We need a low mobile robot base that drives under a rack, jacks it up and carries it off. The buyers are small warehouses and assembly shops, and we sell to them through dealers. A dealer repairs it with hand tools in a corner of the customer's hall, so fuses and drives must be reachable without stripping the machine. Plan on 400 a year.

It carries 400 kg and lifts it 75 mm, in under 5 s. The racks already exist: underside 320 mm above the floor, 620 mm clear between the legs, load centre up to 50 mm off the middle and 450 mm above the underside. The robot has to turn on the spot within 1.1 m and weigh under 170 kg. Loaded, I want at least 1.3 m/s, and it must take 4 degree ramps, 8 mm sills and 30 mm gaps at lift doors. Some dealers bolt on their own top: four M8 threads on 180 x 200 mm, two 8 mm dowels on the diagonal of 120 x 200, a flat clear over 200 x 500, with 48 V and 24 V up there.

It should run an eight-hour shift on one charge and be full again within 2 h, from a cable or at our dock. The dock's two blades are 116 mm apart, with their tops 21 mm above the floor. There are code labels on the floor and under the racks to steer by. Halls are dry, 0 to 40 °C. Staff walk the same aisles and visitors turn up too, so think about bumps, about fingers under the sinking deck, and about a power failure with a rack in the air.

---

The rack sets the height. Its underside is at 320 mm, so I aim for 286 mm over everything, which leaves 34 mm to drive in. After a 75 mm lift the top stands at 361 and the rack's feet hang 41 mm clear. The legs allow 620 mm; I take 540 over the bumpers and 841 long. With rounded corners that sweeps a 942 mm circle about the centre, provided the drive wheels sit in the middle.

**Grip that grows with the load**

Two drive wheels on the centre line turn it on the spot, and four swivel casters carry the ends. Six wheels on a rigid frame won't do: a sill under the casters lifts the drive wheels off. Springs on the drive wheels fail differently. Laden, the robot weighs 550 kg, and a sure stop wants about a third of that on the drive wheels, roughly 1.8 kN. The empty robot weighs only 1.5 kN, so such springs would lift it off its casters.

So I link the wheels. On each side a rocker joins the drive wheel to the front caster and is pinned to the frame between them. A rear arm carries the rear caster and rests its nose, through a roller, on the rocker over the axle. By levers, the drive wheel takes 110/315 = 35 % of the front pin's load and 95/315 = 30 % of the rear pin's, plus its own weight, whatever the payload; the casters' trail shifts each share by about 5 points. The foot of a 5 degree ramp asks 2.6 degrees of a rocker and a 10 mm step 2.3; the stops allow 2.8.

The arms are 15.88 mm S355 plate, laser-cut and bored. At the heel of the caster pad an arm is 32.5 deep. The caster's full rating, 300 kg at 60 mm, makes 177 N m there, or 63 MPa. The pins are 20 mm, chromed, in lined bushes.

Braking at 1.5 m/s² takes 550 x 1.5 = 825 N, or 33 N m a wheel at 79 mm radius. A 2.4 N m servo through 16:1 at 90 % gives 34 N m continuously, and the reducer bears 80. A 4 degree ramp needs 15. At 3,000 rpm the wheels do 1.5 m/s. The reducer reaches into a hollow spindle, and two thin 80 x 100 bearings on that spindle carry the hub. The reducer's splined shaft therefore sees torque and no wheel load.

The tall load limits the braking. The frame stands on pins 205 ahead of the middle and 220 behind. With the load 50 mm forward and 751 above the front pins, the load alone would tip at 9.81 x 155/751 = 2.0 m/s²; the chassis only helps. I stop at 1.5. If power fails, the two spring brakes give 2 x 2.4 x 16/0.079 = 970 N, or 1.8 m/s². In bends I keep to 1 m/s².

**Lifting 75 mm inside a low body**

A scissor is the obvious jack. With 400 mm arms starting at 10 degrees, though, its actuator must push 4.2/tan 10° = 24 kN to start moving. Four screws would fit, but they need four thrust bearings and a drive round all four corners, and they stand under load at every height.

I choose cranks. Two cross shafts carry four cranks of 37.5 mm throw, whose rollers run in slotted yokes under the deck. Half a turn gives 75 mm, and both ends are dead centres where the load asks no torque. At mid-stroke the load and deck, 4.2 kN, need 4,200 x 0.0375 = 158 N m. A 1.27 N m servo through a 70:1 reducer and a 21 to 60 gear pair (200:1 in all) gives 216 N m at 85 %. Its 1.5 N m brake holds about 300 at the shaft, so a power failure leaves the rack where it is.

With the load 50 mm off both ways, one roller carries up to 44 %, or 1.8 kN, and about 2.5 kN when the robot brakes hard with the deck up. That bends the 25 mm shaft to about 120 MPa at its keyway, before any notch factor, so I use 42CrMo4; its fatigue strength at the keyway has still to be worked out. An 08B chain turns the front shaft. Two eccentrics set its strands and level the deck. Four short-bushed posts take side loads.

**A frame made from flat plate**

At 400 a year, dies for large steel parts don't pay, so the structure is laser-cut, bent and welded. Two 9.53 mm side walls stand on a 6.35 mm S355 base plate and form a bay 197 wide for the battery. I bore the walls loose and hold them on mandrels for welding; self-aligning bearings forgive the rest. Shafts, hubs and spacers are turned. Gears are hobbed and case-hardened, yokes are 450 HB wear plate, and the tyres are polyurethane moulded onto iron hubs. Covers and deck are 1.52 mm steel with corners rolled from the same blank, because a deep-drawn corner would need a tool.

The lift frame, 9.53 mm S355, carries the dealer's four threads and two dowel holes, and a flush steel lid lies on it. Nothing stands above that lid over 210 x 550. Two 12 mm rubber pads beside it carry racks.

**Power, people and cables**

The battery is 48 V, 32 Ah. Two contactors in series cut the drives. Power for the deck passes one plug and a free-hanging loop, which lets the leads follow the lift. Motor leads keep slack for the rockers. One code camera looks down through the base plate, another up through windows in hood and deck.

A contact edge runs all round. Pressure-sensing edges on the hood's rim, the side ledges and the scanners' tops send a sinking deck back up. Scanners small enough for the ends aren't safety-rated, so the rated stops are buttons, edges and a speed watch on both wheels.

**Getting in and out**

The frame is welded and painted first. Then come the rear bay's relays, the lift drive, the rockers and rear arms, the wheels, the trays, the shafts and chain, the battery, the hood, the deck, the bumpers and the covers. A drive motor's brake hangs only 13.65 mm above the base plate, so nothing can back it while a plug is pushed on. The motors get their plugs on the bench, and changing one later means taking its rocker out. The circuit boards' fuses are easy: six screws free the deck's lid and two a lid in the hood, with the deck down.

**Against the brief**

- 400 kg by 75 mm: torque met, 216 N m against 158; the shafts wait for their fatigue sum. Time: met, 4 s.
- Rack: met, 286 high and 540 wide. Turning: met, 942 mm, to be checked again with the longer ends.
- Mass: met as drawn, at about 150 kg against 170, to be weighed; the longer ends, their scanners and the hand crank must keep within the other 20.
- Speed: 1.5 m/s is met only on the flat and where nobody walks; on a ramp it is missed, at 0.19 m/s. Staff can be run down as well as visitors, so for both the watch is set to 0.3 m/s and it is missed; that is the price of small scanners. Both ends must grow to take safety-rated ones and deeper bumpers; the 1.1 m circle leaves (1,100 - 942)/2 = 79 mm at the corners, and a layout must show that both fit. The model below has neither these longer ends nor a hand release for the lift, and both hold up its release.
- Gaps: met, a 75 mm caster sinks 3 mm into a 30 mm gap, and climbing out asks at worst 0.44 x 2.0 = 0.9 kN of the drive wheels' 1.1.
- Sills: to be tested. The bumper, 16 mm up, clears them, but from a standstill the two front casters, with about 1.7 kN on them, ask 0.78 x 1.7 = 1.3 kN of push at an 8 mm edge. At a grip of 0.6 the drive wheels give about 1.1, so a laden robot needs a run-up. The controller gives it one: 0.3 m/s brings 25 J, and 1.7 kN x 8 mm takes 14; with the load 50 mm forward it is 2.0 kN and 16.
- Ramps: partly missed. The running gear and brakes manage 4 degrees, but I allow loads on a ramp only within 30 mm of the middle and 300 mm above the pads, braking at 0.6 m/s². For now the tallest racks stay on the flat, which the buyer hasn't agreed to. Yet 4 degrees and 0.6 m/s² make only 1.3, and the spring brakes 1.8 if power fails, against 2.0 to tip them; a tilt test must settle the limit.
- Dealer's top, with 48 V and 24 V: met, M8 on 180 x 200, dowels on 120 x 200, and 210 x 550 clear against 200 x 500. Code labels: met by layout, reading to be tested. Dock blades: to be tested. Rigid contacts level with the blades' tops, at 21 mm, would press on nothing. Mine hang at 18 mm on springs of 3.2 N/mm, fitted 4 mm short. The blades lift them 3 mm more, so each presses with 7 x 3.2 = 22 N.
- Shift: not shown even for a new pack, as the draw is an estimate. It holds 1,536 Wh, and I keep 5 % back to release the brakes; the other 1,459 Wh last 8.1 h at 180 W. With 30 Ah it would be 7.6 h. The pack's case fills the bay. That leaves 1 % for ageing or a higher draw, so a shift must be measured before the pack is ordered; if it falls short, the draw must drop or the bay grow.
- Charging: not shown. 32 Ah at 20 A is 1.6 h, but the current tapers at the end and the robot draws on it meanwhile; a full charge must be timed, by cable and at the dock.
- Service: met for the circuit boards' fuses. Each wheel's servo drive lies partly under the strip between two hood lids, so getting it out has to be tried. Three points stay open: a dealer's own top stands on the deck's lid and has to come off first, a drive motor needs its rocker out, and the pack's 60 A fuse is behind the front cover and end plate. Unless the buyer accepts them, lids, motor mounting and fuse must change. The precharge fuse is on the power board with the others; beside its relay it would sit behind the rear cover and end plate.
- 0 to 40 °C without a fan: to be tested.
- Power failure: partly missed. Brakes hold the wheels and the lift, but the lift has no hand release, so a dead robot under a raised rack needs power to let it down. It must get a hand crank, reached from behind, and a brake release that closes when let go: 100 turns at up to 0.8 N m. The lift motor lies across, its tail 28 mm from a rear arm, so room for the crank's angle drive is still to be shown.
- Fingers: to be tested. Bumps: missed, new bumpers to be tested. A laden touch at 0.3 m/s on the raised middle of the front bumper, about 4.5 kN, may leave the foot of the end plate bent. It can also break a leg: the end bumpers need more soft travel than the stop, 0.3²/(2 x 1.5) = 30 mm plus reaction, and these are only 17 mm deep. On a ramp, at 0.6 m/s², 30 mm stops only 0.19 m/s, so the controller lets it drive no faster there.

design.py (build123d, millimetres) builds the pieces and their assembly, and ends with product, the parts list, where each made piece names the folder of its shop programs. Its other words: bodies: what moves as one, the first standing still; joins: how the copies of a body hold; joints: a tree, each at 0 in the pose drawn; stops: copies that meet at the end of a range; loops: pins that close a linkage; couples: gears, screws, belts and cables; rolls: how it runs on the floor; cables: drawn only; order: each copy with the way it comes from, and how far; show: about six seconds of the product at work; along: threaded on before the wire is fixed; carries: the load of its use; yearly: how many are made in a year; spec: the ratings, loads, sizes and flows of such a product; drives: what moves each axis; tools: tool points with their payload; tolerances: datums, sizes and fits that matter, by piece. Part 1 of 4:

FILE: design.py
"""Jacking mobile robot base: two drive wheels and four casters on linked rockers, and a 75 mm crank lift for 400 kg."""

import math
from functools import cache
from itertools import pairwise

from build123d import *


# The nose points to -y, so the robot's own left side is +x.
SIDES = (1, -1)
CORNERS = ((1, -1), (-1, -1), (1, 1), (-1, 1))

# Stock thicknesses and inside bend radii
THIN, SHEET, STOUT, PLATE, WALL, YOKE_T, ARM, CRANK_T = 1.52, 3.04, 4.76, 6.35, 9.53, 12.7, 15.88, 19.05
THIN_R, HOOD_R, SHEET_R, STOUT_R, POST_R = 1, 1.6, 3, 5, 7
CLEAR = {3: 3.4, 4: 4.5, 5: 5.5, 6: 6.6, 8: 9}
PITCH = {3: 0.5, 4: 0.7, 5: 0.8, 6: 1, 8: 1.25, 12: 1.5}

# Outside: body, deck and bumper turn about the same four corner centres
CORNER_X, CORNER_Y = 193, 343.5
BODY_R, DECK_R, BUMPER = 60, 62, 17
BODY_X, BODY_Y = CORNER_X + BODY_R, CORNER_Y + BODY_R
DECK_X, DECK_Y = CORNER_X + DECK_R, CORNER_Y + DECK_R
BUMPER_Z, BUMPER_STEP, NOTCH_X = 16, 26.5, 131
NOSE_TOP = BUMPER_Z + BUMPER_STEP + BUMPER
BODY_Z, BODY_TOP, DECK_Z, DECK_TOP = 33.5, 171, 214, 274
RELIEF, EAR_INSET, WING_TURN = 1.5, 0.6, 89.7
WAIST_X, WAIST_Y, RECESS_X, RECESS_Y = 222, 301, 32, 352
SPEAKER_X, SPEAKER_Z, SPEAKER_RING, SPEAKER_HOLE = -65, 103.5, 4.8, 2.4
STOP_Z, STOP_D, STOP_FLOOR, STOP_FACE = 140, 30, 41, 68
POCKET_TURN, POCKET_W, POCKET_H = 22, 47, 52
HATCH_X, HATCH_TOP, HATCH_R, FLAP_X, BRIDGE = 48, 254, 5, 18, 3
CUT, FLAP_TOP = 1.1, 268.5
NICK_H = 3
SLIT_X, SLIT_TOP_X, SLIT_Z, SLIT_H = 43, 35, 236.5, 5
WINDOW_Y, WINDOW_L, WINDOW_Z, WINDOW_H = 130, 120, 217.5, 22
SCANNER, SCANNER_Y, SCANNER_Z, SCANNER_H = 51, 368, 143.5, 70
BLOCK_X, BLOCK_Y, BLOCK_Z, BLOCK_H, BLOCK_R = 75, 375, 26, 28, 4
CONTACT_X, CONTACT_W, CONTACT_L, CONTACT_Z, CONTACT_PROUD, TERMINAL_W, TERMINAL_POST = 58, 15.875, 32, 18, 3, 11, 8
CONTACT_TOP, CONTACT_SPRING = CONTACT_Z + 12, (9.2, 11, 8)  # the dock's blades lift each contact by 3 against its spring
SPRING_TOP = CONTACT_TOP + CONTACT_SPRING[2]
TERMINAL_Z = SPRING_TOP + 7
LIGHT_Y, LIGHT_Z, LIGHT_L, LIGHT_W, GUIDE_TOP, GUIDE_T, TAPE_T = 288, 239, 100, 22, 225.5, 2, 0.6
LIGHT_X = DECK_X - THIN - SHEET  # the lights lie flat on the skirt, a finger's 25 from the hood
SEAM_Y, LEDGE_X, COVER_SCREW_Z = 150, 214, (60, 140)  # side covers
PAD_X, PAD_W, PAD_L, PAD_T, PAD_R, HEAD_ROOM = 175, 70, 560, 12, 15, 17  # rack pads
PANEL_HOLE, PANEL_Z, PANEL_X = 22.3, 95, (-100, -60, 60, 100, -20, 20)  # rear panel: start, reset, breaker, charge socket, brake key, service socket

# Service lids, one in the deck and three in the hood, each of these under a window of the lift frame
DECK_LID, DECK_LID_TONGUE, LID_GAP, LID_NOTCH = (270, 532), (216, 582), 0.5, 38
DECK_LID_SCREWS = [(0, -281), (0, 281), (-122, -100), (122, -100), (-122, 100), (122, 100)]
HOOD_LID, HOOD_LID_Y, LID_LAP, LID_EAR = (202, 150), (-196, 196, 0), 5, 14

# Welded frame
BASE_Z, WALL_X, WALL_Y, WALL_TOP_Y, WALL_TOP = 19, 108, 335, 325, 256
FLOOR, BAY_X = BASE_Z + PLATE, WALL_X - WALL
MOTOR_NOTCH_Y, MOTOR_NOTCH_Z, SHOULDER_Z, SWIVEL_NOTCH_Y, SWIVEL_NOTCH_Z = 50, 178, 152, 276, 72
WELL_X, WELL_Y, CASTER_WELL, HORN_X, HORN_Y = 150, 72, 69, 77, 352
TENON_Y, TENON_L, TENON_H, PLUG_NOTCH = (-130, 105), 30, 4, 30
BULKHEAD_Y, BULKHEAD_TOP = -58, 130
STRAP_Y, STRAP_Z, STRAP_W, STRAP_HOLE_X, TAB_W, TAB_L = (-292, -68, 90, 222, 306), 164, 24, 80, 14, 5
POST_W, POST_HOLE_Y, END_POST_Y, POST_LEG, POST_FOOT_X = 50, 12, 250, 26, 233
RAIL_H, RAIL_GAP, LUG_W, LUG_L, LUG_Y, LUG_X = 12, 0.5, 22, 14, (100, 205), (150, 70)
COVER_STOP_H, COVER_STOP_X = 14, (134.5, 20)
HOOD_SCREW_Y, END_SCREW_Z = (-300, -100, 100, 300), (88, 122)
WALL_MID = WALL_X - WALL / 2

# Wheels and suspension
TRACK, WHEEL_D, WHEEL_W, HUB_D, RIM_D, DRIVE_RATIO = 440, 158, 50, 145, 126, 16
AXLE_Z = WHEEL_D / 2
CASTER_X, CASTER_Y, CASTER_D, CASTER_H, TRAIL = 167, 315, 75, 96, 22
CASTER_PLATE, CASTER_HOLES, CASTER_PLATE_T = (104, 76), (84, 56), 5
ARM_X, REAR_ARM_X = 180, 162
ARM_IN, ARM_OUT, REAR_ARM_OUT = ARM_X - ARM / 2, ARM_X + ARM / 2, REAR_ARM_X + ARM / 2
# On each side a rocker joins drive wheel and front caster, and a rear arm carries the rear caster and rests its nose on the rocker, over the axle.
# So the chassis stands on four pins, and each drive wheel takes a share of what both casters of its side carry.
PIVOT_Y, REAR_PIVOT_Y, PIVOT_Z, PIN_D, PLAY = -205, 220, 60, 20, 0.05
BUSH_D, BUSH_L, BUSH_FLANGE = 23, 15, 1.5  # as sold, the bush is oversize for an H7 seat of BUSH_D
SLEEVE_D, SLEEVE_L, CHEEK_GAP, CHEEK_R, CHEEK_REACH = 32, 59, 62.6, 22, 35
FORK = CHEEK_GAP / 2 + WALL
KEEPER_HOLES, KEEPER_GROOVE, PIN_HEAD = ((-10, -17), (10, -17)), 16, 8
OUTRIGGER_Y, CROSS_Y, OUTRIGGER_TOP = PIVOT_Y + CHEEK_REACH, REAR_PIVOT_Y - CHEEK_REACH, 60
ARM_TOP, ARM_HOLE, REAR_ARM_HOLES = 117, (PIVOT_Y - 25, 96), ((REAR_PIVOT_Y + 25, 96), (85, 114))
HEEL_TOP, HEEL_RAMP = 140, 50  # each arm's back rises over the heel of its caster pad, where the caster bends it
LINK_Z, LINK_PLAY, LINK_JAW, NOSE_R = 160, 0.2, 10, 17
ROCK = 2.8  # the foot or crest of a 5 degree ramp asks 2.6 of a rocker, a 10 mm step under one wheel 2.3
ROCKER_TILT, ROCKER_LIFT = 5, 34  # a rocker goes in nose up, so that its arm passes over the cheek and its motor's plug under the wall
BUFFER_D, BUFFER_H, TAIL_Y, TAIL_TOP = 25, 15, 88, 76
TAIL_SWING = (TAIL_Y - PIVOT_Y + BUFFER_D / 2) * math.sin(math.radians(ROCK))
SPINDLE_PILOT, SPINDLE_FLANGE, SPINDLE_FLANGE_T, SPINDLE_BOLTS, REDUCER_D = 76, 116, 9, 98, 64
HUB_BEARING, HUB_BEARING_X, HUB_SPACER = (80, 100, 10), 200, 8
CLIP_X = HUB_BEARING_X + 2 * HUB_BEARING[2] + HUB_SPACER
CLIP_GROOVE, CLIP_T, CAP_X, CAP_T, CAP_BOLTS = 76.5, 2.5, 238, 5, 113
REDUCER_FLANGE_T, REDUCER_L, DRIVE_MOTOR_X, CAP_HUB = 6, 70, 142, 22
SPLINES, SPLINE_ROOT, SPLINE_D, SPLINE_W = 6, 16, 20, 4  # ISO 14, 6 x 16 x 20, sliding fit: 45 MPa on the flanks at 80 N m

# Servo motors: flange, length, pilot, bolt circle, screw, shaft, rotor diameter and length
DRIVE_MOTOR = (80, 130, 70, 90, 6, 19, 42, 46)
LIFT_MOTOR = (60, 126, 50, 70, 4, 14, 32, 40)
BRAKE_L, ENCODER_L, MOTOR_FLANGE_T, POWER_SOCKET, ELBOW_D, ELBOW_H = 30, 24, 8, 20, 24, 18

# Lift
STROKE, SHAFT_Z, SHAFT_D, SHAFT_BAR, SHAFT_END = 75, 192, 25, 31.75, 171
THROW, SHAFT_SEAT, SHAFT_FREE = STROKE / 2, SHAFT_D + 0.01, SHAFT_D - 0.02
CHAIN_PITCH, CHAIN_ROLLER, CHAIN_SPAN, SPROCKET_TEETH, SPROCKET_D, SPROCKET_W = 12.7, 8.51, 28, 20, 86, 7.2  # 08B-1
SPROCKET_R = CHAIN_PITCH / 2 / math.sin(math.pi / SPROCKET_TEETH)
CHAIN_SLACK, CHAIN_KINK = 1, 6  # each strand is so much longer than the centres, and meets its eccentric after so many links
YOKE_Y = (CHAIN_SPAN * CHAIN_PITCH - CHAIN_SLACK) / 2
ECCENTRIC_D, ECCENTRIC_HUB, ECCENTRIC_L, ECCENTRICITY, ECCENTRIC_TURNS = 50, 38, 31, 7.5, (-20, -38)
FRONT_Y, REAR_Y = -YOKE_Y - THROW / 2, YOKE_Y - THROW / 2
LIFT_BEARING, LIFT_BEARING_X, END_PLAY = (25, 52, 18), 99, 0.3
HOUSING_PILOT, HOUSING_D, HOUSING_T, HOUSING_BOLTS = 62, 92, 7, 78
HUB_X, CRANK_X = LIFT_BEARING_X + LIFT_BEARING[2], SHAFT_END - CRANK_T
HUB_L, CHAIN_X, GEAR_X = CRANK_X - HUB_X, 134, 124
MODULE, GEAR_TEETH, PINION_TEETH, GEAR_W, PINION_W, BACKLASH, LIFT_RATIO = 2, 60, 21, 20, 24, 0.1, 70
PINION_Z = SHAFT_Z - MODULE * (GEAR_TEETH + PINION_TEETH) / 2
PINION_X, PINION_L, PINION_BORE = 106, 40, 20
LIFT_PILOT, LIFT_BOLTS, LIFT_MOTOR_X = 80, 100, 0
KEYS = {14: (5, 5, 3, 2.3), 19: (6, 6, 3.5, 2.8), 20: (6, 6, 3.5, 2.8), 25: (8, 7, 4, 3.3)}  # DIN 6885: width, height, depth in shaft and hub
KEY_L, KEY_X = 50, 144
CRANK_R, ROLLER_D, ROLLER_STUD, STUD_L, STUD_THREAD, YOKE_X, YOKE_W, YOKE_JAW, YOKE_SCREWS = 24, 32, 12, 25, 14, 180, 96, 10, 60
ROLLER_Z = SHAFT_Z - THROW
FLAG_R, FLAG_FROM, FLAG_TURN, SWITCH_R, SWITCH_TURNS, SWITCH_L, SWITCH_GAP = 59, 54, 132, 54, (60, 0), 45, 1.2  # the switches for down and up
GUIDE_Y, GUIDE_Z, GUIDE_BAR, GUIDE_H, GUIDE_HOLES, POST_L = 285, 200, (38.1, 57.15), 50, (40, 26), 112
GUIDE_X, THREAD_DEPTH = WALL_X + GUIDE_BAR[0] / 2, 14
POST_PLAY, POST_FLOAT, POST_WASHER, POST_CLIP = 0.2, 1.5, (8.4, 24, 2), (19, 27, 1.2)  # circlip DIN 471: groove, outside, thickness
POST_CLIP_Z = GUIDE_Z + GUIDE_H + BUSH_FLANGE + 1
FRAME_Z = DECK_TOP - THIN - WALL
FRAME_Y, FRAME_BAR, PAYLOAD_X, PAYLOAD_Y, DOWEL_X = 312, 40, 90, 100, 60
OUTLET_X, OUTLET_Y = 124, -55
LOOP_R, LOOP_Z, LOOP_HOLE, LOOP_CABLES = 32.5, 75, 28, ((-6, 5), (0, 4), (6, 5))  # each cable's place and diameter
DECK_PLUG_Y, DECK_PLUG, DECK_SOCKET_Z, DECK_SOCKET = OUTLET_Y - 2 * LOOP_R, (22, 26), 178, (32, 13, 28, 22)  # the socket's width, length ahead and astern, height
DECK_INLETS = {"48 V": (8, -6), "24 V": (8, 7), "stop": (8, 20), "lights": (-7, 7), "data": (-7, 20)}
PINCH_INSET, PINCH_W, PINCH_T, PINCH_LEAD = 5, 8, 4, (-213, -40)
FILM_T, LEDGE_EDGE, LEDGE_LEAD, SCANNER_PAD_D = 2.5, (28, 590, 8), (-50, 176), 36  # pressure-sensing film where the sinking skirt could pinch

# Code cameras. The lower lens stands 104 above the floor and sees 120 x 100 of it; the upper one sees a circle of 120 on a carried rack, and 160 before the lift.
CAMERA_BARREL, RING_LIGHT, LENS_SET, FLOOR_CAMERA_Y, FLOOR_WINDOW = (22, 32), (44, 10), 2, STRAP_Y[2], (104, 88)
CAMERA_HOLE, GLASS_LAP, GLASS_T = 110, 7, 3

# Electrics: length along the ears, width and height; then each unit's place on the tray and its turn
BATTERY, BATTERY_SCREWS, BATTERY_BOSS = (195, 275, 134), ((-20, 100), (20, 100)), 2
GLIDE, GLIDE_X, GRIP, GRIP_Z = (20, 270, 2), 79, (120, 35, 45), 36
BATTERY_Z = FLOOR + GLIDE[2]
PLUG_X, PLUG_Z, PLUG, PLUG_FLANGE, PLUG_SCREWS = -52, 146, (58, 16, 10), (84, 22, 4), 72  # the blind-mate socket behind the battery
TRAY_Z = STRAP_Z + PLATE
TRAY_TOP, TRAY_X, TRAY_Y, TRAY_GAP = TRAY_Z + STOUT, 96, (-300, 314), 17  # three trays, each so far from a lift shaft's axis that it lifts past
TRAY_SLOTS = ((-14, 14, 40, 76), (-14, 14, 104, 134), (-10, 84, 256, 290))
EAR, EAR_T, BOARD_T, BOARD_SPACER, BOARD_EDGE = 10, 3.5, 1.6, 6, 4.5
CONTROLLER, SERVO_DRIVE, LIFT_SERVO, SAFETY, CONVERTER = (188, 104, 33), (118, 76, 26), (88, 74, 26), (92, 64, 30), (100, 62, 26)
RADIO, IMU, CAMERA, CONTACTOR, OUTLET_RELAY = (70, 55, 24), (44, 24, 16), (72, 30, 30), (62, 36, 56), (56, 30, 32)
DECK_CONVERTER, CHOPPER, PRECHARGE, PRECHARGE_RELAY = (70, 26, 11), (110, 60, 26), (54, 16, 16), (54, 26, 28)
POWER_BOARD, IO_BOARD = (70, 110), (70, 80)
ON_TRAY = {
    "Controller": (CONTROLLER, [(0, -125, 180)]),
    "Servo drive": (SERVO_DRIVE, [(54, 83, 270), (-54, 83, 270)]),
    "Lift servo drive": (LIFT_SERVO, [(-57, 222, 90)]),
    "Safety controller": (SAFETY, [(-62, -24, 90)]),
    "Converter": (CONVERTER, [(-42, -246, 0)]),
    "Radio": (RADIO, [(53, -246, 0)]),
    "Inertial sensor": (IMU, [(0, -51, 0)]),
    "Top camera": (CAMERA, [(0, 0, 90)]),
}
# on the floor of the rear bay, behind the rear end plate
IN_BAY = {
    "Brake chopper": (CHOPPER, [(36, 226, 180)]),
    "Deck converter": (DECK_CONVERTER, [(-57, 240, 0)]),
    "Contactor": (CONTACTOR, [(61, 277, 0), (-3, 277, 0)]),
    "Outlet relay": (OUTLET_RELAY, [(-64, 277, 0)]),
    "Precharge relay": (PRECHARGE_RELAY, [(0, 314, 0)]),
    "Precharge resistor": (PRECHARGE, [(57, 314, 0)]),
}
# the sockets on a unit's top: their names, how many stand in a row, the pitch, the first row's y and the size
SOCKETS = {
    CONTROLLER: (("deck", "io", "rear scanner", "service", "floor camera", "inertial", "top camera", "battery", "safety", "radio", "front scanner"), 9, 18, -38, 12),
    SERVO_DRIVE: (("motor", "supply", "encoder", "bus in", "bus out", "logic in", "logic out", "safety"), 5, 19, -22, 12),
    LIFT_SERVO: (("bus", "logic", "supply", "motor", "encoder"), 4, 17, -22, 12),
    SAFETY: (("front edge", "lift up", "deck", "supply", "left edge", "left drive", "front pad", "lift down", "left ledge", "reset", "K1", "brake key",
              "front scanner", "controller", "rear stop", "rear pad", "K2", "K3", "front stop", "pinch edge", "rear scanner", "drives", "K4", "right drive", "right ledge", "right edge"), 6, 12, -24, 8),
    CONVERTER: (("in", "out"), 2, 40, -19, 12),
    RADIO: (("right antenna", "data", "left antenna"), 3, 16, 0, 8),
    IMU: (("data",), 1, 0, 0, 8),
    CONTACTOR: (("out", "in", "control"), 2, 18, -9, 10),
    OUTLET_RELAY: (("outlet out", "control", "outlet in", "converter out", "converter in"), 3, 12, -6, 8),
    DECK_CONVERTER: (("out", "in"), 2, 30, 0, 10),
    CHOPPER: (("bus",), 1, 0, -22, 12),
    PRECHARGE: (("in", "out"), 2, 22, 0, 6),
    PRECHARGE_RELAY: (("in", "control", "out"), 3, 11, 0, 6),
}
SOCKET_H, BATTERY_PLUG_Z, BATTERY_PLUGS, SCANNER_PLUG_Z, EDGE_LEAD = 4, 122, {"charge": -21, "comms": -7, "plus": 7, "minus": 21}, 13, (118, 48)
POWER_BOARD_AT, IO_BOARD_AT = (39, 215, 90), (59, -20, 0)
POWER_PLUGS = {"deck converter": (-13, 47), "chopper": (-13, 36), "lift drive": (-13, 25), "outlet": (-13, 14), "right drive": (-13, 3), "left drive": (-13, -8), "converter": (-13, -48),
               "from contactors": (22, -12), "to contactors": (22, -26), "plus": (22, -40), "minus": (-26, -37), "precharge": (30, -33)}
IO_PLUGS = {"converter": (-9.5, 34), "safety": (-30.5, 26), "drives": (-30.5, 17), "start": (-30.5, -3), "controller": (-30.5, -20),
            "deck": (30.5, 10), "left bar": (30.5, -1), "right bar": (30.5, -11), "sounder": (30.5, -21)}
NOSE_UPRIGHT_X, END_PLATE_X, END_PLATE_FOOT_X = 100, 111, 96
NOSE_SCREWS, BLOCK_SCREWS = ((-85, 74), (85, 74)), ((-25, 45), (25, 45))
SOUNDER_EARS, SCANNER_HOLES, CONTACT_SCREW_Y, GROMMET_HOLE = 56, 40, -362, 14
DEPTH_CAMERA, DEPTH_CAMERA_HOLES, DEPTH_PLUG_X = (90, 25, 25), 45, 37
DEPTH_CAMERA_Y, DEPTH_CAMERA_Z = THIN + 1 + DEPTH_CAMERA[1] - DECK_Y, SLIT_Z + SLIT_H / 2
ANTENNA_Z, LIGHT_BAR_Z, LIGHT_HOLES, LIGHT_PLUG_Y = 192, 229, 56, 44
END_FACE = WALL_Y + STOUT


# ---------------------------------------------------------------- patterns and places

def grid(across, along, x=0, y=0):
    return [(x + i * across / 2, y + j * along / 2) for j in (-1, 1) for i in (-1, 1)]


def polar(radius, degrees, x=0, y=0):
    return x + radius * math.cos(math.radians(degrees)), y + radius * math.sin(math.radians(degrees))


def bolt_circle(d, count, start=0, x=0, y=0):
    return [polar(d / 2, start + k * 360 / count, x, y) for k in range(count)]


def facing(point, way):
    """A place whose z axis points along way; its x axis points up, unless way does."""
    return Plane(point, x_dir=(1, 0, 0) if way[2] else (0, 0, 1), z_dir=way).location


def outward(side, x, y, z):
    return facing((side * x, y, z), (side, 0, 0))


def lengthwise(x, y=0):
    """The place of a plate that stands along the robot, from x on."""
    return Pos(x, y, 0) * Plane.YZ.location


def crosswise(y):
    """The place of a plate that stands across the robot, ahead of y."""
    return Pos(0, y, 0) * Plane.XZ.location


def ear_holes(size):
    length, width, _ = size
    return grid(length - EAR, width - 24) if width > 50 else [(s * (length - EAR) / 2, 0) for s in SIDES]


def board_holes(size):
    across, along = size[0] - 2 * BOARD_EDGE, size[1] - 2 * BOARD_EDGE
    return grid(across, along) + [(s * across / 2, 0) for s in SIDES if along > 100]


def sockets_of(size):
    names, row, pitch, y, _ = SOCKETS[size]
    return {name: ((k % row - (row - 1) / 2) * pitch, y + k // row * pitch) for k, name in enumerate(names)}


def placed(points, x, y, turn):
    return [(round(spot.X + x, 6), round(spot.Y + y, 6)) for spot in (Vector(p).rotate(Axis.Z, turn) for p in points)]


def unit_screws(units):
    return [p for size, spots in units.values() for spot in spots for p in placed(ear_holes(size), *spot)]


def link_slide(angle):
    """How far aft the rear arm's roller runs in the rocker's slot as the drive wheel rises by that angle."""
    y, z = polar(REAR_PIVOT_Y - PIVOT_Y, -angle, PIVOT_Y)
    high = LINK_Z - PIVOT_Z
    return y - math.sqrt(REAR_PIVOT_Y**2 + high**2 - (high - z)**2)


UNIT_SCREWS, FLOOR_SCREWS = unit_screws(ON_TRAY), unit_screws(IN_BAY)
BOARD_SCREWS = placed(board_holes(POWER_BOARD), *POWER_BOARD_AT) + placed(board_holes(IO_BOARD), *IO_BOARD_AT)
TRAY_SCREWS = [(s * STRAP_HOLE_X, STRAP_Y[k]) for k in (0, 4) for s in SIDES] + [(0, STRAP_Y[k]) for k in (1, 2)]
TAILS = [(s * ARM_X, TAIL_Y) for s in SIDES]
CASTER_SPOTS = [(i * CASTER_X, j * CASTER_Y) for i, j in CORNERS]
PIVOT_SPOTS = [(i * ARM_X, PIVOT_Y) for i in SIDES] + [(i * REAR_ARM_X, REAR_PIVOT_Y) for i in SIDES]
# The rear arm's roller lies on the slot's lower face. The slot's rear end stops a rising wheel, and the buffer a falling one.
LINK_ENDS, LINK_W = (link_slide(-ROCK) - 3, link_slide(ROCK)), ROLLER_D + LINK_PLAY
LINK_MIDDLE, LINK_L = (sum(LINK_ENDS) / 2, LINK_Z + LINK_PLAY / 2), LINK_ENDS[1] - LINK_ENDS[0] + LINK_W
SEAM_POSTS = [(i, j * y) for y in (SEAM_Y, END_POST_Y) for i, j in CORNERS]
END_COVER_Y = (SEAM_Y + POST_HOLE_Y, END_POST_Y + POST_HOLE_Y)
POST_SCREWS = [(i * POST_FOOT_X, y + s * POST_HOLE_Y) for i, y in SEAM_POSTS for s in SIDES]
HOOD_SCREWS = [(s * WALL_MID, y) for s in SIDES for y in HOOD_SCREW_Y]
HOOD_LID_SCREWS = [(s * WALL_MID, y) for y in HOOD_LID_Y for s in SIDES]
YOKE_TOPS = [(i * YOKE_X, j * YOKE_Y + s * YOKE_SCREWS / 2) for i, j in CORNERS for s in SIDES]
POST_TOPS = [(i * GUIDE_X, j * GUIDE_Y) for i, j in CORNERS]
PAN_SCREWS = grid(2 * PAD_X, PAD_L - 40) + grid(2 * PAD_X, PAYLOAD_Y) + grid(2 * DOWEL_X, 2 * FRAME_Y - FRAME_BAR / 2)
PAD_HOLES = [(x - PAD_X, y) for x, y in YOKE_TOPS + PAN_SCREWS if x >= PAD_X]
PAYLOAD_HOLES, DOWEL_HOLES = grid(2 * PAYLOAD_X, 2 * PAYLOAD_Y), [(s * DOWEL_X, s * PAYLOAD_Y) for s in SIDES]
END_SCREWS = [(s * WALL_MID, z) for s in SIDES for z in END_SCREW_Z]
SOUNDER_SCREWS = [(SPEAKER_X + s * SOUNDER_EARS / 2, SPEAKER_Z) for s in SIDES]
DECK_SOCKET_SCREWS = [(DECK_PLUG_Y + y, DECK_SOCKET_Z + DECK_SOCKET[3] / 2) for y in (-6, 22)]
RAIL_X, RAIL_Y = BODY_X - STOUT, BODY_Y - STOUT
# The bumper rails' lugs, left and then right; their x points inward.
LUGS = [Pos(RAIL_X, j * y) * Rot(0, 0, 180) for y in LUG_Y for j in SIDES] + [Pos(LUG_X[0], -RAIL_Y) * Rot(0, 0, 90), Pos(LUG_X[1], RAIL_Y) * Rot(0, 0, -90)]
LUGS += [Pos(-lug.position.X, lug.position.Y) * Rot(0, 0, 180 - lug.orientation.Z) for lug in LUGS]
RAIL_SCREWS = [(spot.X, spot.Y) for spot in ((lug * Pos(LUG_L / 2, 0)).position for lug in LUGS)]
TERMINALS = [(s * CONTACT_X, CONTACT_SCREW_Y) for s in SIDES]
PLUG_HOLES = [(PLUG_X + s * PLUG_SCREWS / 2, PLUG_Z) for s in SIDES]
RIM = [Vector(RECESS_X, -RECESS_Y), Vector(WAIST_X, -WAIST_Y), Vector(WAIST_X, WAIST_Y), Vector(RECESS_X, RECESS_Y)]
SWITCH_SPOTS = [polar(SWITCH_R, turn, FRONT_Y, SHAFT_Z) for turn in SWITCH_TURNS]
# The chain's kink over an eccentric, from the middle between the shafts; then each eccentric's centre and its screw.
NEAR_RUN, FAR_RUN = CHAIN_KINK * CHAIN_PITCH, (CHAIN_SPAN - CHAIN_KINK) * CHAIN_PITCH
KINK_ANGLE = math.degrees(math.acos((NEAR_RUN**2 + 4 * YOKE_Y**2 - FAR_RUN**2) / (4 * NEAR_RUN * YOKE_Y)))
KINK = Vector(polar(NEAR_RUN, 180 - KINK_ANGLE, YOKE_Y, SPROCKET_R))
ECCENTRICS = [(s * KINK.X - THROW / 2, SHAFT_Z + s * (KINK.Y - (ECCENTRIC_D + CHAIN_ROLLER) / 2)) for s in SIDES]
ECCENTRIC_SCREWS = [polar(ECCENTRICITY, turn, *centre) for turn, centre in zip(ECCENTRIC_TURNS, ECCENTRICS)]
STOP_CORNER = facing((-CORNER_X, -CORNER_Y, STOP_Z), (-1, -1, 0))
ENDS = (Location(), Rot(0, 0, 180))
CAMERA_SOCKET, DEPTH_SOCKET = facing((CAMERA[0] / 2 - EAR, -9, CAMERA[2] - 8), (1, 0, 0)), Pos(DEPTH_PLUG_X, -DEPTH_CAMERA[1] / 2, DEPTH_CAMERA[2] / 2)
SCANNER_SOCKETS = {name: facing((s * SCANNER / 2, 0, SCANNER_PLUG_Z), (s, 0, 0)) for name, s in (("safety", 1), ("data", -1))}
ON_BASE = (Align.CENTER, Align.CENTER, Align.MIN)


# ---------------------------------------------------------------- features

def holes(points, d):
    with Locations(*points):
        Circle(d / 2, mode=Mode.SUBTRACT)


def panel(x0, x1, y0, y1, radius=0, mode=Mode.ADD):
    with Locations(((x0 + x1) / 2, (y0 + y1) / 2)):
        if radius:
            RectangleRounded(abs(x1 - x0), abs(y1 - y0), radius, mode=mode)
        else:
            Rectangle(abs(x1 - x0), abs(y1 - y0), mode=mode)


def cut_out(x0, x1, y0, y1, radius=0):
    panel(x0, x1, y0, y1, radius, Mode.SUBTRACT)


def block(x0, x1, y0, y1, z0, z1, mode=Mode.ADD):
    with Locations(((x0 + x1) / 2, (y0 + y1) / 2, (z0 + z1) / 2)):
        Box(abs(x1 - x0), abs(y1 - y0), abs(z1 - z0), mode=mode)


def rod(d, z0, z1, points=((0, 0),), mode=Mode.ADD):
    with Locations(*[(x, y, z0) for x, y in points]):
        Cylinder(d / 2, z1 - z0, align=ON_BASE, mode=mode)


def bore(d, z0, z1, points=((0, 0),)):
    rod(d, z0, z1, points, Mode.SUBTRACT)


def cross_holes(places, d, depth):
    with Locations(*places):
        Cylinder(d / 2, 2 * depth, mode=Mode.SUBTRACT)


def outline(*corners):
    """A polygon; a third number rounds that corner."""
    with BuildSketch() as shape:
        Polygon(*[c[:2] for c in corners], align=None)
        for x, y, radius in (c for c in corners if len(c) > 2):
            fillet(shape.vertices().sort_by_distance((x, y, 0))[0], radius)
    return shape.sketch


def half_section(*corners):
    """Corners (diameter, z) of a turned piece; a third number chamfers that corner."""
    points, spots = [], [Vector(c[0] / 2, c[1]) for c in corners]
    for k, (corner, spot) in enumerate(zip(corners, spots)):
        beside = (spots[k - 1], spots[(k + 1) % len(spots)])
        points += [spot + (p - spot).normalized() * corner[2] for p in beside] if len(corner) > 2 else [spot]
    return Plane.XZ * outline(*[(p.X, p.Y) for p in points])


def bent(thickness, radius, *line):
    """The section of a bent strip that lies to the left of a line."""
    spots = [Vector(p) for p in line]
    lefts = [(b - a).normalized().rotate(Axis.Z, 90) for a, b in pairwise(spots)]
    near, far = [], []
    for spot, m, n in zip(spots, [lefts[0], *lefts], [*lefts, lefts[-1]]):
        other, turn = spot + (m + n) * (thickness / (1 + m.dot(n))), m.cross(n).Z
        near.append((spot.X, spot.Y, radius + thickness * (turn > 0))[:3 if abs(turn) > 0.01 else 2])
        far.append((other.X, other.Y, radius + thickness * (turn < 0))[:3 if abs(turn) > 0.01 else 2])
    return outline(*near, *reversed(far))


@cache
def blind_thread(d, depth):
    """A tapped hole below z = 0, with the drill's run-on and point."""
    core, drilled = round(d - PITCH[d], 1), depth + 3 * PITCH[d]
    with BuildPart() as hole:
        revolve(half_section((0, 0), (d, 0), (d, -depth), (core, -depth), (core, -drilled), (0, -drilled - 0.3 * core)), Axis.Z)
    return hole.part


def tapped(places, d, depth):
    hole = blind_thread(d, depth)
    with Locations(*places):
        add(hole, mode=Mode.SUBTRACT)


def keyway(d, z0, z1):
    width, _, _, depth = KEYS[d]
    block(0, d / 2 + depth, -width / 2, width / 2, z0, z1, Mode.SUBTRACT)


def key_bed(d, z, length):
    """The outline of a key on the floor of its bed, on the +x side of a shaft."""
    width, _, depth, _ = KEYS[d]
    with BuildSketch(Plane.YZ.offset(d / 2 - depth)) as bed:
        with Locations((0, z)):
            SlotOverall(length, width, rotation=90)
    return bed.sketch


def spline_corners(width, tip):
    """Corners of a straight-sided spline whose teeth are so wide and reach that diameter."""
    foot, top = (math.sqrt(d**2 - width**2) / 2 for d in (SPLINE_ROOT - 0.1, tip))
    tooth = [Vector(foot, -width / 2), Vector(top, -width / 2), Vector(top, width / 2), Vector(foot, width / 2)]
    return [tuple(p.rotate(Axis.Z, k * 360 / SPLINES))[:2] for k in range(SPLINES) for p in tooth]


def involute_teeth(teeth):
    pitch = MODULE * teeth / 2
    base, tip, root = pitch * math.cos(math.radians(20)), pitch + MODULE, pitch - 1.25 * MODULE
    roll = lambda r: math.tan(math.acos(min(base / r, 1))) - math.acos(min(base / r, 1))
    half = lambda r: math.degrees((math.pi * MODULE - 2 * BACKLASH) / (4 * pitch) + roll(pitch) - roll(r))
    foot = max(base, root)
    with BuildSketch() as wheel:
        with BuildLine():
            for k in range(teeth):
                turn, step = k * 360 / teeth, 360 / teeth
                for s in SIDES:
                    ThreePointArc(*[polar(r, turn + s * half(r)) for r in (foot, pitch, tip)])
                    if foot > root:
                        Line(polar(root, turn + s * half(foot)), polar(foot, turn + s * half(foot)))
                ThreePointArc(*[polar(tip, turn + s * half(tip)) for s in (-1, 0, 1)])
                ThreePointArc(*[polar(root, turn + a) for a in (half(foot), step / 2, step - half(foot))])
        make_face()
    return wheel.sketch


# ---------------------------------------------------------------- covers and deck

def skin_quarter(radius, z0, z1, y_end):
    """Top, end flange and side flange of one quarter; the end flange's wing is rolled round the corner."""
    # The wing's end is welded to the side flange; that seam is drawn as a slit
    setback = THIN + THIN_R
    flat = radius - setback
    flange = bent(THIN, THIN_R, (radius, z0), (radius, z1), (0, z1))
    with BuildPart() as quarter:
        with BuildSketch(Plane.XY.offset(z1 - THIN)):
            with Locations((CORNER_X, -CORNER_Y)):
                Circle(radius - EAR_INSET)
            panel(0, CORNER_X + flat, -CORNER_Y, y_end)
            panel(0, CORNER_X, -CORNER_Y - flat, y_end)
            cut_out(0, CORNER_X, -CORNER_Y - flat, -CORNER_Y - radius)
            cut_out(CORNER_X + flat, CORNER_X + radius, -CORNER_Y, y_end)
            with Locations((CORNER_X + RELIEF / 2, -CORNER_Y - radius)):
                SlotOverall(2 * (setback + RELIEF), RELIEF, rotation=90, mode=Mode.SUBTRACT)
            with Locations((CORNER_X + radius, -CORNER_Y - RELIEF / 2)):
                SlotOverall(2 * (setback + RELIEF), RELIEF, mode=Mode.SUBTRACT)
        extrude(amount=THIN)
        extrude(Plane((0, -CORNER_Y, 0), x_dir=(0, -1, 0), z_dir=(-1, 0, 0)) * flange, CORNER_X, dir=(1, 0, 0))
        extrude(Pos(CORNER_X, -CORNER_Y) * (Plane.XZ * flange), CORNER_Y + y_end, dir=(0, 1, 0))
        with BuildSketch(Plane.YZ.offset(CORNER_X)):
            panel(-CORNER_Y - radius, -CORNER_Y - radius + THIN, z0, z1 - setback)
        revolve(axis=Axis((CORNER_X, -CORNER_Y, 0), (0, 0, 1)), revolution_arc=WING_TURN)
    return quarter.part


def end_cover():
    with BuildPart() as cover:
        add(skin_quarter(BODY_R, BODY_Z, BODY_TOP, -SEAM_Y - 0.5))
        cross_holes([outward(1, BODY_X, -y, z) for y in END_COVER_Y for z in COVER_SCREW_Z], CLEAR[4], 3)
        block(CORNER_X - CUT, CORNER_X, -BODY_Y - 1, -BODY_Y + 3, BODY_Z, BODY_Z + NICK_H, Mode.SUBTRACT)
        slot = SCANNER / 2 + 1.5
        opening = outline((-1, 0), (-1, -SCANNER_Y - slot), (slot, -SCANNER_Y - slot, 5), (slot, 3 - RECESS_Y, 3), (LEDGE_X, 2 - WAIST_Y, 8), (LEDGE_X, 0))
        extrude(Pos(0, 0, BODY_TOP) * opening, -3, mode=Mode.SUBTRACT)
        mirror(about=Plane.YZ)
        # window of the stop button, cut in the flat, so its sides point at the corner's centre
        for out in (BODY_R - 12, BODY_R + 2):
            with BuildSketch(Plane(STOP_CORNER).offset(out)):
                RectangleRounded(POCKET_H - 2, 2 * out * math.tan(math.radians(POCKET_TURN)), 4)
        loft(ruled=True, mode=Mode.SUBTRACT)
    return cover.part


def make_front_cover():
    with BuildPart() as cover:
        add(end_cover())
        with BuildSketch(Plane.XZ.offset(BODY_Y)):
            panel(-NOTCH_X, NOTCH_X, 0, BODY_Z + BUMPER_STEP)
            for s in SIDES:
                panel(s * (NOTCH_X - CUT), s * NOTCH_X, 0, BODY_Z + BUMPER_STEP + NICK_H)
            rings = [p for k in (1, 2, 3) for p in bolt_circle(2 * k * SPEAKER_RING, 6 * k, 0, SPEAKER_X, SPEAKER_Z)]
            with Locations((SPEAKER_X, SPEAKER_Z), *rings):
                Circle(SPEAKER_HOLE / 2)
        extrude(amount=3, both=True, mode=Mode.SUBTRACT)
    return cover.part


def make_rear_cover():
    with BuildPart() as cover:
        add(end_cover())
        cross_holes([facing((x, -BODY_Y, PANEL_Z), (0, -1, 0)) for x in PANEL_X], PANEL_HOLE, 3)
    return cover.part


def make_side_cover():
    with BuildPart() as cover:
        extrude(Plane.XZ * bent(THIN, THIN_R, (BODY_X, BODY_Z), (BODY_X, BODY_TOP), (LEDGE_X, BODY_TOP)), SEAM_Y - 0.5, both=True)
        cross_holes([outward(1, BODY_X, s * (SEAM_Y - POST_HOLE_Y), z) for s in SIDES for z in COVER_SCREW_Z], CLEAR[4], 3)
    return cover.part


def make_button_pocket():
    """z runs out from the corner's centre and x up; all four flanges end on the cover's inside."""
    back, inside, setback = STOP_FLOOR - THIN, BODY_R - THIN, THIN + THIN_R
    up, across = POCKET_H / 2 + THIN, POCKET_W / 2 + THIN
    side = math.sqrt(inside**2 - across**2)
    with BuildPart() as pocket:
        extrude(Plane.XZ * bent(THIN, THIN_R, (-up, BODY_R), (-up, back), (up, back), (up, BODY_R)), across - setback - RELIEF, both=True)
        Cylinder(inside, 3 * up, rotation=(0, 90, 0), mode=Mode.INTERSECT)
        extrude(Plane.YZ * bent(THIN, THIN_R, (-across, side), (-across, back), (across, back), (across, side)), up - setback - RELIEF, both=True)
        bore(PANEL_HOLE, back, STOP_FLOOR)
    return pocket.part


def make_waist_hood():
    """Lid and grey waist walls in one."""
    top, setback = WALL_TOP + THIN, THIN + HOOD_R
    wall = bent(THIN, HOOD_R, (0, BODY_TOP + 0.5), (0, top), (-setback - 4, top))
    leaf, corner = bent(THIN, HOOD_R, (0, BODY_TOP + 0.5), (0, top - setback - RELIEF)), setback + 2 * RELIEF
    with BuildPart() as hood:
        with BuildSketch(Plane.XY.offset(WALL_TOP)):
            Polygon(*RIM, *[-p for p in RIM], align=None)
            offset(amount=-setback - RELIEF, kind=Kind.INTERSECTION)
            for i, j in CORNERS:
                cut_out(i * (YOKE_X - YOKE_T / 2 - 3), i * (YOKE_X + YOKE_T / 2 + 3), j * (YOKE_Y - YOKE_W / 2 - 2), j * (YOKE_Y + YOKE_W / 2 + 2), 2)
            holes(POST_TOPS, POST_CLIP[1] + 4)
            with Locations(*[(0, y) for y in HOOD_LID_Y]):
                RectangleRounded(HOOD_LID[0] - 2 * LID_LAP, HOOD_LID[1] - 2 * LID_LAP, 6, mode=Mode.SUBTRACT)
            holes([(OUTLET_X, OUTLET_Y)], LOOP_HOLE)
            holes(HOOD_SCREWS + HOOD_LID_SCREWS, CLEAR[4])
            holes([PINCH_LEAD], 5)
        extrude(amount=THIN)
        for s in SIDES:
            for k, (a, b) in enumerate(pairwise(RIM)):
                way, length = (b - a).normalized() * s, (b - a).length
                across = Plane(a * s, x_dir=way.rotate(Axis.Z, -90), z_dir=-way)
                start, end, lap = corner * (k > 0), corner * (k < 2), (THIN + 0.3) * (k == 1)
                extrude(Pos(way * start) * (across * wall), length - start - end, dir=way)
                extrude(Pos(way * lap) * (across * leaf), length - 2 * lap, dir=way)
        cross_holes([outward(s, WAIST_X, 0, z) for s in SIDES for z in (ANTENNA_Z, LIGHT_BAR_Z)], 6, 3)
        cross_holes([outward(s, WAIST_X, *LEDGE_LEAD) for s in SIDES], 4, 3)
    return hood.part


def make_hood_lid():
    with BuildPart() as lid:
        with BuildSketch():
            RectangleRounded(*HOOD_LID, 8)
            SlotCenterToCenter(2 * WALL_MID, LID_EAR)
            holes([(s * WALL_MID, 0) for s in SIDES], CLEAR[4])
        extrude(amount=THIN)
    return lid.part


def make_camera_lid():
    with BuildPart() as lid:
        add(make_hood_lid())
        bore(CAMERA_HOLE, 0, THIN)
    return lid.part


def hatch_cuts():
    """The slit, and the lines of two knock-outs that hang on bridges."""
    with BuildSketch(Plane.XZ.offset(DECK_Y)) as cuts:
        panel(-HATCH_X - CUT / 2, HATCH_X + CUT / 2, DECK_Z - 10, HATCH_TOP + CUT / 2, HATCH_R + CUT / 2)
        cut_out(-HATCH_X + CUT / 2, HATCH_X - CUT / 2, DECK_Z - 11, HATCH_TOP - CUT / 2, HATCH_R - CUT / 2)
        for s in SIDES:
            panel(0, s * FLAP_X, FLAP_TOP - CUT, FLAP_TOP)
            panel(s * (FLAP_X - CUT / 2), s * (FLAP_X + CUT / 2), SLIT_Z, FLAP_TOP)
            with Locations((s * HATCH_X, DECK_Z + 6), (s * (HATCH_X - 9), HATCH_TOP), (s * FLAP_X, HATCH_TOP + 9), (s * FLAP_X, SLIT_Z + SLIT_H + BRIDGE)):
                Rectangle(BRIDGE, BRIDGE, mode=Mode.SUBTRACT)
        with BuildLine():
            Line((-SLIT_X, SLIT_Z), (SLIT_X, SLIT_Z))
            Line((-SLIT_TOP_X, SLIT_Z + SLIT_H), (SLIT_TOP_X, SLIT_Z + SLIT_H))
            for s in SIDES:
                RadiusArc((s * SLIT_TOP_X, SLIT_Z + SLIT_H), (s * SLIT_X, SLIT_Z), s * 12)
        make_face()
    return cuts.sketch


def deck_lid_outline(gap):
    """A tongue at each end lies on the lift frame between the guide posts, and a notch leaves the outlet in the pan."""
    with BuildSketch() as lid:
        for width, length in (DECK_LID, DECK_LID_TONGUE):
            RectangleRounded(width + 2 * gap, length + 2 * gap, 6 + gap)
        cut_out(OUTLET_X - LID_NOTCH / 2 + gap, PAD_X, OUTLET_Y - LID_NOTCH / 2 + gap, OUTLET_Y + LID_NOTCH / 2 - gap, 10 - gap)
    return lid.sketch


def make_deck_pan():
    with BuildPart() as pan:
        add(skin_quarter(DECK_R, DECK_Z, DECK_TOP, 0))
        with BuildSketch(Plane.YZ.offset(DECK_X)):
            panel(-WINDOW_Y - WINDOW_L / 2, -WINDOW_Y + WINDOW_L / 2, WINDOW_Z, WINDOW_Z + WINDOW_H, 1.5)
        extrude(amount=3, both=True, mode=Mode.SUBTRACT)
        mirror(about=Plane.YZ)
        mirror(about=Plane.XZ)
        extrude(hatch_cuts(), 3, both=True, mode=Mode.SUBTRACT)
        # holes in the top
        for points, d in ((YOKE_TOPS, HEAD_ROOM), (POST_TOPS, POST_WASHER[1] + 2 * POST_FLOAT + 1), (PAN_SCREWS, CLEAR[5]), ([(OUTLET_X, OUTLET_Y)], PANEL_HOLE)):
            bore(d, DECK_TOP - THIN, DECK_TOP, points)
        extrude(Pos(0, 0, DECK_TOP) * deck_lid_outline(LID_GAP), -THIN, mode=Mode.SUBTRACT)
    return pan.part


def make_deck_lid():  # lies flush in the pan, on the lift frame's four cross bars
    with BuildPart() as lid:
        extrude(deck_lid_outline(0), THIN)
        for points, d in ((DECK_LID_SCREWS, CLEAR[5]), (PAYLOAD_HOLES + DOWEL_HOLES, 10), ([(0, 0)], CAMERA_HOLE)):
            bore(d, 0, THIN, points)
    return lid.part


def make_deck_pad():
    with BuildPart() as pad:
        with BuildSketch():
            RectangleRounded(PAD_W, PAD_L, PAD_R)
            holes(PAD_HOLES, HEAD_ROOM)
        extrude(amount=PAD_T)
    return pad.part


def make_camera_window():
    with BuildPart() as window:
        rod(CAMERA_HOLE + 2 * GLASS_LAP, 0, GLASS_T)
    return window.part


def skirt_lining(thickness):
    """Lines the skirt from its corner to the end of a window."""
    near, foot, top = WINDOW_Y + WINDOW_L / 2, DECK_Z + 0.3, GUIDE_TOP
    with BuildPart() as lining:
        extrude(outline((near - WINDOW_L, foot), (CORNER_Y - 1, foot), (CORNER_Y - 1, top), (near, top), (near, WINDOW_Z, 1.5), (near - WINDOW_L, WINDOW_Z)), thickness)
    return lining.part


def make_light_guide():
    return skirt_lining(GUIDE_T)


def make_light_bracket():  # a tapped strip on the skirt's inside
    with BuildPart() as bracket:
        with BuildSketch():
            RectangleRounded(LIGHT_W + 2, LIGHT_L, 2)
            holes([(0, s * LIGHT_HOLES / 2) for s in SIDES], 3)
        extrude(amount=SHEET)
    return bracket.part


def make_camera_bracket():  # holds the depth camera behind the slit
    top = DECK_TOP - THIN
    with BuildPart() as bracket:
        extrude(Plane.YZ * bent(SHEET, SHEET_R, (DEPTH_CAMERA_Y + 24, top), (DEPTH_CAMERA_Y, top), (DEPTH_CAMERA_Y, DEPTH_CAMERA_Z - 7)), DEPTH_CAMERA_HOLES / 2 + 6.5, both=True)
        cross_holes([facing((s * DEPTH_CAMERA_HOLES / 2, DEPTH_CAMERA_Y, DEPTH_CAMERA_Z), (0, 1, 0)) for s in SIDES], CLEAR[3], 4)
    return bracket.part


def make_light_board():
    with BuildPart() as board:
        with BuildSketch():
            RectangleRounded(LIGHT_W, LIGHT_L, 2)
            holes([(0, s * LIGHT_HOLES / 2) for s in SIDES], 3.2)
        extrude(amount=BOARD_T)
    return board.part


def bumper_section():
    """A hollow D whose back lies on x = 0."""
    with BuildSketch() as section:
        add(outline((0, 0), (BUMPER, 0, BUMPER / 2 - 0.5), (BUMPER, BUMPER, BUMPER / 2 - 0.5), (0, BUMPER)))
        cut_out(4, BUMPER - 2, 2.5, BUMPER - 2.5, 5)
    return section.sketch

def make_low_bumper():
    """From the notch round one side to the middle of the rear; z = 0 is its middle."""
    with BuildPart() as edge:
        with BuildLine() as path:
            FilletPolyline((NOTCH_X, -BODY_Y), (BODY_X, -BODY_Y), (BODY_X, BODY_Y), (0.5, BODY_Y), radius=BODY_R)
        sweep(Plane((NOTCH_X, -BODY_Y, -BUMPER / 2), x_dir=(0, -1, 0), z_dir=(-1, 0, 0)) * bumper_section(), path.line)
    return edge.part


def make_raised_bumper():
    with BuildPart() as edge:
        extrude(Plane.YZ * bumper_section(), NOTCH_X - 0.5, both=True)
    return edge.part


def make_charge_block():
    with BuildPart() as holder:
        block(-BLOCK_X, BLOCK_X, -BLOCK_Y, -END_FACE, BLOCK_Z, BLOCK_Z + BLOCK_H)
        fillet(holder.edges().filter_by(Axis.Z).group_by(Axis.Y)[0], BLOCK_R)
        for x in (CONTACT_X, -CONTACT_X):
            block(x - CONTACT_W / 2 - 0.1, x + CONTACT_W / 2 + 0.1, -BLOCK_Y, -END_FACE, BLOCK_Z, SPRING_TOP, Mode.SUBTRACT)
            block(x - TERMINAL_W / 2, x + TERMINAL_W / 2, -BLOCK_Y, -END_FACE, TERMINAL_Z, BLOCK_Z + BLOCK_H, Mode.SUBTRACT)
            bore(TERMINAL_POST + 0.2, BLOCK_Z, TERMINAL_Z, [(x, CONTACT_SCREW_Y)])
        cross_holes([facing((x, -BLOCK_Y, z), (0, -1, 0)) for x, z in BLOCK_SCREWS], CLEAR[4], 40)
    return holder.part


def make_charge_contact():
    """Its side view, CONTACT_W thick: the nose is chamfered to ride onto the dock's blade."""
    nose, top = -BLOCK_Y - CONTACT_PROUD, CONTACT_TOP
    tail = nose + CONTACT_L
    with BuildPart() as contact:
        extrude(outline((nose + 8, CONTACT_Z), (tail, CONTACT_Z), (tail, top), (nose + 1, top), (nose, top - 1), (nose, CONTACT_Z + 5)), CONTACT_W)
        cross_holes([facing((CONTACT_SCREW_Y, top, CONTACT_W / 2), (0, 1, 0))], 5, top - CONTACT_Z + 1)
    return contact.part


def make_nose_bracket():
    top = NOSE_TOP
    with BuildPart() as bracket:
        extrude(Plane.YZ * bent(SHEET, SHEET_R, (-END_FACE - SHEET, top + 22), (-END_FACE - SHEET, top), (-BODY_Y, top), (-BODY_Y, top - BUMPER)), NOTCH_X - 0.5, both=True)
        # narrower at the back, where the casters swivel
        half = [(NOSE_UPRIGHT_X, -END_FACE), (NOSE_UPRIGHT_X, -END_FACE - 12), (NOTCH_X - 0.5, 16 - BODY_Y), (NOTCH_X - 0.5, -BODY_Y)]
        extrude(outline(*half, *[(-x, y) for x, y in reversed(half)]), top + 22, dir=(0, 0, 1), mode=Mode.INTERSECT)
        cross_holes([facing((x, -END_FACE, z), (0, -1, 0)) for x, z in NOSE_SCREWS], CLEAR[4], 4)
        bore(GROMMET_HOLE, top - SHEET, top, TERMINALS)
        cross_holes([facing((EDGE_LEAD[0], -BODY_Y, EDGE_LEAD[1]), (0, -1, 0))], 4, 4)
    return bracket.part


def make_end_plate():  # closes the bay, keeps the battery in and carries the scanner
    shelf, shoulder = SCANNER / 2 + 6, SCANNER_Z - STOUT - STOUT_R - 3
    with BuildPart() as plate:
        with BuildSketch(Plane.XZ.offset(WALL_Y)):
            panel(-END_PLATE_X, END_PLATE_X, SWIVEL_NOTCH_Z + 6, shoulder, 4)
            panel(-END_PLATE_FOOT_X, END_PLATE_FOOT_X, FLOOR + 1, shoulder, 4)
            holes(END_SCREWS, CLEAR[5])
            holes(BATTERY_SCREWS, CLEAR[6])
            holes([*NOSE_SCREWS, *BLOCK_SCREWS, *SOUNDER_SCREWS], 4)
        extrude(amount=STOUT)
        extrude(Plane.YZ * bent(STOUT, STOUT_R, (-WALL_Y, shoulder - 5), (-WALL_Y, SCANNER_Z), (-SCANNER_Y - SCANNER / 2, SCANNER_Z)), shelf, both=True)
        bore(CLEAR[3], SCANNER_Z - STOUT, SCANNER_Z, [(s * SCANNER_HOLES / 2, -SCANNER_Y) for s in SIDES])
    return plate.part


# ---------------------------------------------------------------- welded frame

def make_base_plate():
    """It runs right round each caster's well, and so backs the bumper rail at all four corners."""
    edge = RAIL_X - RAIL_GAP
    with BuildPart() as plate:
        with BuildSketch():
            RectangleRounded(2 * edge, 2 * (RAIL_Y - RAIL_GAP), edge - CORNER_X)
            dock = [(HORN_X, -WALL_Y, 12), (HORN_X, -HORN_Y, 10), (NOTCH_X, -BODY_Y)]
            add(outline(*dock, *[(-x, *rest) for x, *rest in reversed(dock)]), mode=Mode.SUBTRACT)
            for s in SIDES:
                cut_out(s * WELL_X, s * (edge + 20), -WELL_Y, WELL_Y, 10)
            holes(CASTER_SPOTS, 2 * CASTER_WELL)
            with Locations(*[(s * WALL_MID, y) for s in SIDES for y in TENON_Y]):
                Rectangle(WALL + 0.4, TENON_L + 0.4, mode=Mode.SUBTRACT)
            cut_out(-65, 65, -295, -215, 20)
            cut_out(-65, 65, -135, -75, 20)
            with Locations((0, FLOOR_CAMERA_Y)):
                RectangleRounded(*FLOOR_WINDOW, 6, mode=Mode.SUBTRACT)
            holes(FLOOR_SCREWS, 4)
            holes(POST_SCREWS + RAIL_SCREWS, 5)
            holes(TAILS, 6)
        extrude(amount=PLATE)
    return plate.part


def make_side_wall():
    """Both walls are alike: the bore that pilots the lift reducer in one lets its motor through the other, with a notch for the plugs. Two tenons locate each in the base plate."""
    end = [(SWIVEL_NOTCH_Y, FLOOR), (SWIVEL_NOTCH_Y + 14, SWIVEL_NOTCH_Z, 15), (WALL_Y, SWIVEL_NOTCH_Z), (WALL_Y, SHOULDER_Z), (WALL_TOP_Y, SHOULDER_Z + 10), (WALL_TOP_Y, WALL_TOP)]
    with BuildPart() as wall:
        with BuildSketch():
            add(outline(*end, *[(-y, *rest) for y, *rest in reversed(end)]))
            cut_out(-MOTOR_NOTCH_Y, MOTOR_NOTCH_Y, 0, MOTOR_NOTCH_Z, 12)
            for y in TENON_Y:
                panel(y - TENON_L / 2, y + TENON_L / 2, FLOOR - TENON_H, FLOOR)
            cut_out(REAR_Y, CROSS_Y + 0.2, 0, OUTRIGGER_TOP)
            cut_out(REAR_Y - PLUG_NOTCH / 2, REAR_Y + PLUG_NOTCH / 2, 0, PINION_Z)
            cut_out(-140, -80, 50, 132, 15)
            cut_out(216, 266, 72, 146, 15)
            cut_out(214, 248, 186, 238, 12)
            cut_out(-120, 58, 202, 238, 15)
            with Locations(*[(y, STRAP_Z + PLATE / 2) for y in STRAP_Y]):
                Rectangle(TAB_W + 0.6, PLATE + 0.4, mode=Mode.SUBTRACT)
            holes([(y, SHAFT_Z) for y in (FRONT_Y, REAR_Y)], HOUSING_PILOT)
            holes([p for y in (FRONT_Y, REAR_Y) for p in bolt_circle(HOUSING_BOLTS, 4, 45, y, SHAFT_Z)], 6)
            holes([(REAR_Y, PINION_Z)], LIFT_PILOT)
            holes(bolt_circle(LIFT_BOLTS, 4, 45, REAR_Y, PINION_Z), CLEAR[6])
            holes([p for s in SIDES for p in grid(*GUIDE_HOLES, s * GUIDE_Y, GUIDE_Z + GUIDE_H / 2)], 6)
            holes(ECCENTRIC_SCREWS + SWITCH_SPOTS, 8)
            holes(DECK_SOCKET_SCREWS, 4)
        extrude(amount=WALL)
        tapped([facing((y, WALL_TOP, WALL / 2), (0, 1, 0)) for y in HOOD_SCREW_Y + HOOD_LID_Y], 4, 8)
        tapped([facing((s * WALL_Y, z, WALL / 2), (s, 0, 0)) for s in SIDES for z in END_SCREW_Z], 5, 10)
    return wall.part


def make_bulkhead():
    with BuildPart() as plate:
        with BuildSketch():
            panel(-BAY_X, BAY_X, FLOOR, BULKHEAD_TOP)
            panel(-BAY_X, PLUG_X + PLUG_FLANGE[0] / 2 + 2, FLOOR, STRAP_Z - 2)
            cut_out(-70, 70, FLOOR + 25, BULKHEAD_TOP - 25, 15)
            with Locations((PLUG_X, PLUG_Z)):
                RectangleRounded(PLUG[0] + 1, PLUG[1] + 1, 2, mode=Mode.SUBTRACT)
            holes(PLUG_HOLES, 4)
        extrude(amount=PLATE)
    return plate.part


def make_tie():
    """Its middle is the black back of the scanner's recess; cables pass on both sides."""
    with BuildPart() as tie:
        with BuildSketch():
            panel(-BAY_X, BAY_X, STRAP_Z, WALL_TOP - 1)
            for s in SIDES:
                cut_out(s * (RECESS_X + 4), s * (BAY_X - 12), STRAP_Z - 20, WALL_TOP - 22, 10)
        extrude(amount=PLATE)
    return tie.part


def make_strap():
    """Its tabs are plug-welded from outside, so no bead stands in the way of battery or tray. The floor camera hangs from the middle one."""
    with BuildPart() as strap:
        with BuildSketch():
            Rectangle(2 * BAY_X, STRAP_W)
            Rectangle(2 * (BAY_X + TAB_L), TAB_W)
            holes([(k * STRAP_HOLE_X, 0) for k in (-1, 0, 1)] + ear_holes(CAMERA), 4)
        extrude(amount=PLATE)
    return strap.part


def make_cheek():
    """The pin lies on x = 0, and the outrigger or cross member meets its +x edge; a key reaches over that shoulder to the lift reducer's screw."""
    with BuildPart() as cheek:
        with BuildSketch():
            panel(-CHEEK_R, CHEEK_REACH, FLOOR, PIVOT_Z)
            with Locations((0, PIVOT_Z)):
                Circle(CHEEK_R)
            holes([(0, PIVOT_Z)], PIN_D)
            holes([(u, PIVOT_Z + v) for u, v in KEEPER_HOLES], 5)
        extrude(amount=WALL)
    return cheek.part


def make_cross_member():
    """Passes through both walls, under the lift's reducer, and carries the rear pins' cheeks."""
    tip = REAR_ARM_X + FORK + 3
    with BuildPart() as member:
        extrude(outline((-tip, FLOOR), (tip, FLOOR), (tip, OUTRIGGER_TOP, 2), (-tip, OUTRIGGER_TOP, 2)), WALL)
    return member.part


def make_outrigger():
    tip = ARM_X + FORK + 3
    with BuildPart() as rib:
        extrude(outline((WALL_X, FLOOR), (tip, FLOOR), (tip, OUTRIGGER_TOP, 2), (ARM_IN - 10, OUTRIGGER_TOP, 20), (WALL_X + 8, 135, 5), (WALL_X, 135)), WALL)
    return rib.part


def make_bumper_rail():
    """It comes off with its bumper, so that a wheel can be drawn off its spindle."""
    with BuildPart() as rail:
        extrude(bent(STOUT, BODY_R - STOUT, (NOTCH_X, -BODY_Y), (BODY_X, -BODY_Y), (BODY_X, BODY_Y), (0.5, BODY_Y)), RAIL_H / 2, both=True)
    return rail.part


def make_rail_lug():
    """Lies on top of the base plate, so that no screw hangs below the bumper."""
    with BuildPart() as lug:
        with BuildSketch():
            add(outline((0, -LUG_W / 2), (LUG_L, -LUG_W / 2, 5), (LUG_L, LUG_W / 2, 5), (0, LUG_W / 2)))
            holes([(LUG_L / 2, 0)], 6)
        extrude(amount=SHEET)
    return lug.part


def make_cover_stop():
    """Backs a cover's lower edge, and reaches over the bumper rail to it; x = 0 is the cover's outside."""
    face, heel = THIN + 0.3, STOUT + RAIL_GAP
    with BuildPart() as stop:
        extrude(outline((heel, 0), (face + 16, 0), (face + 8, COVER_STOP_H, 2), (face, COVER_STOP_H, 2), (face, 6.5), (heel, 3.5)), PLATE / 2, both=True)
    return stop.part
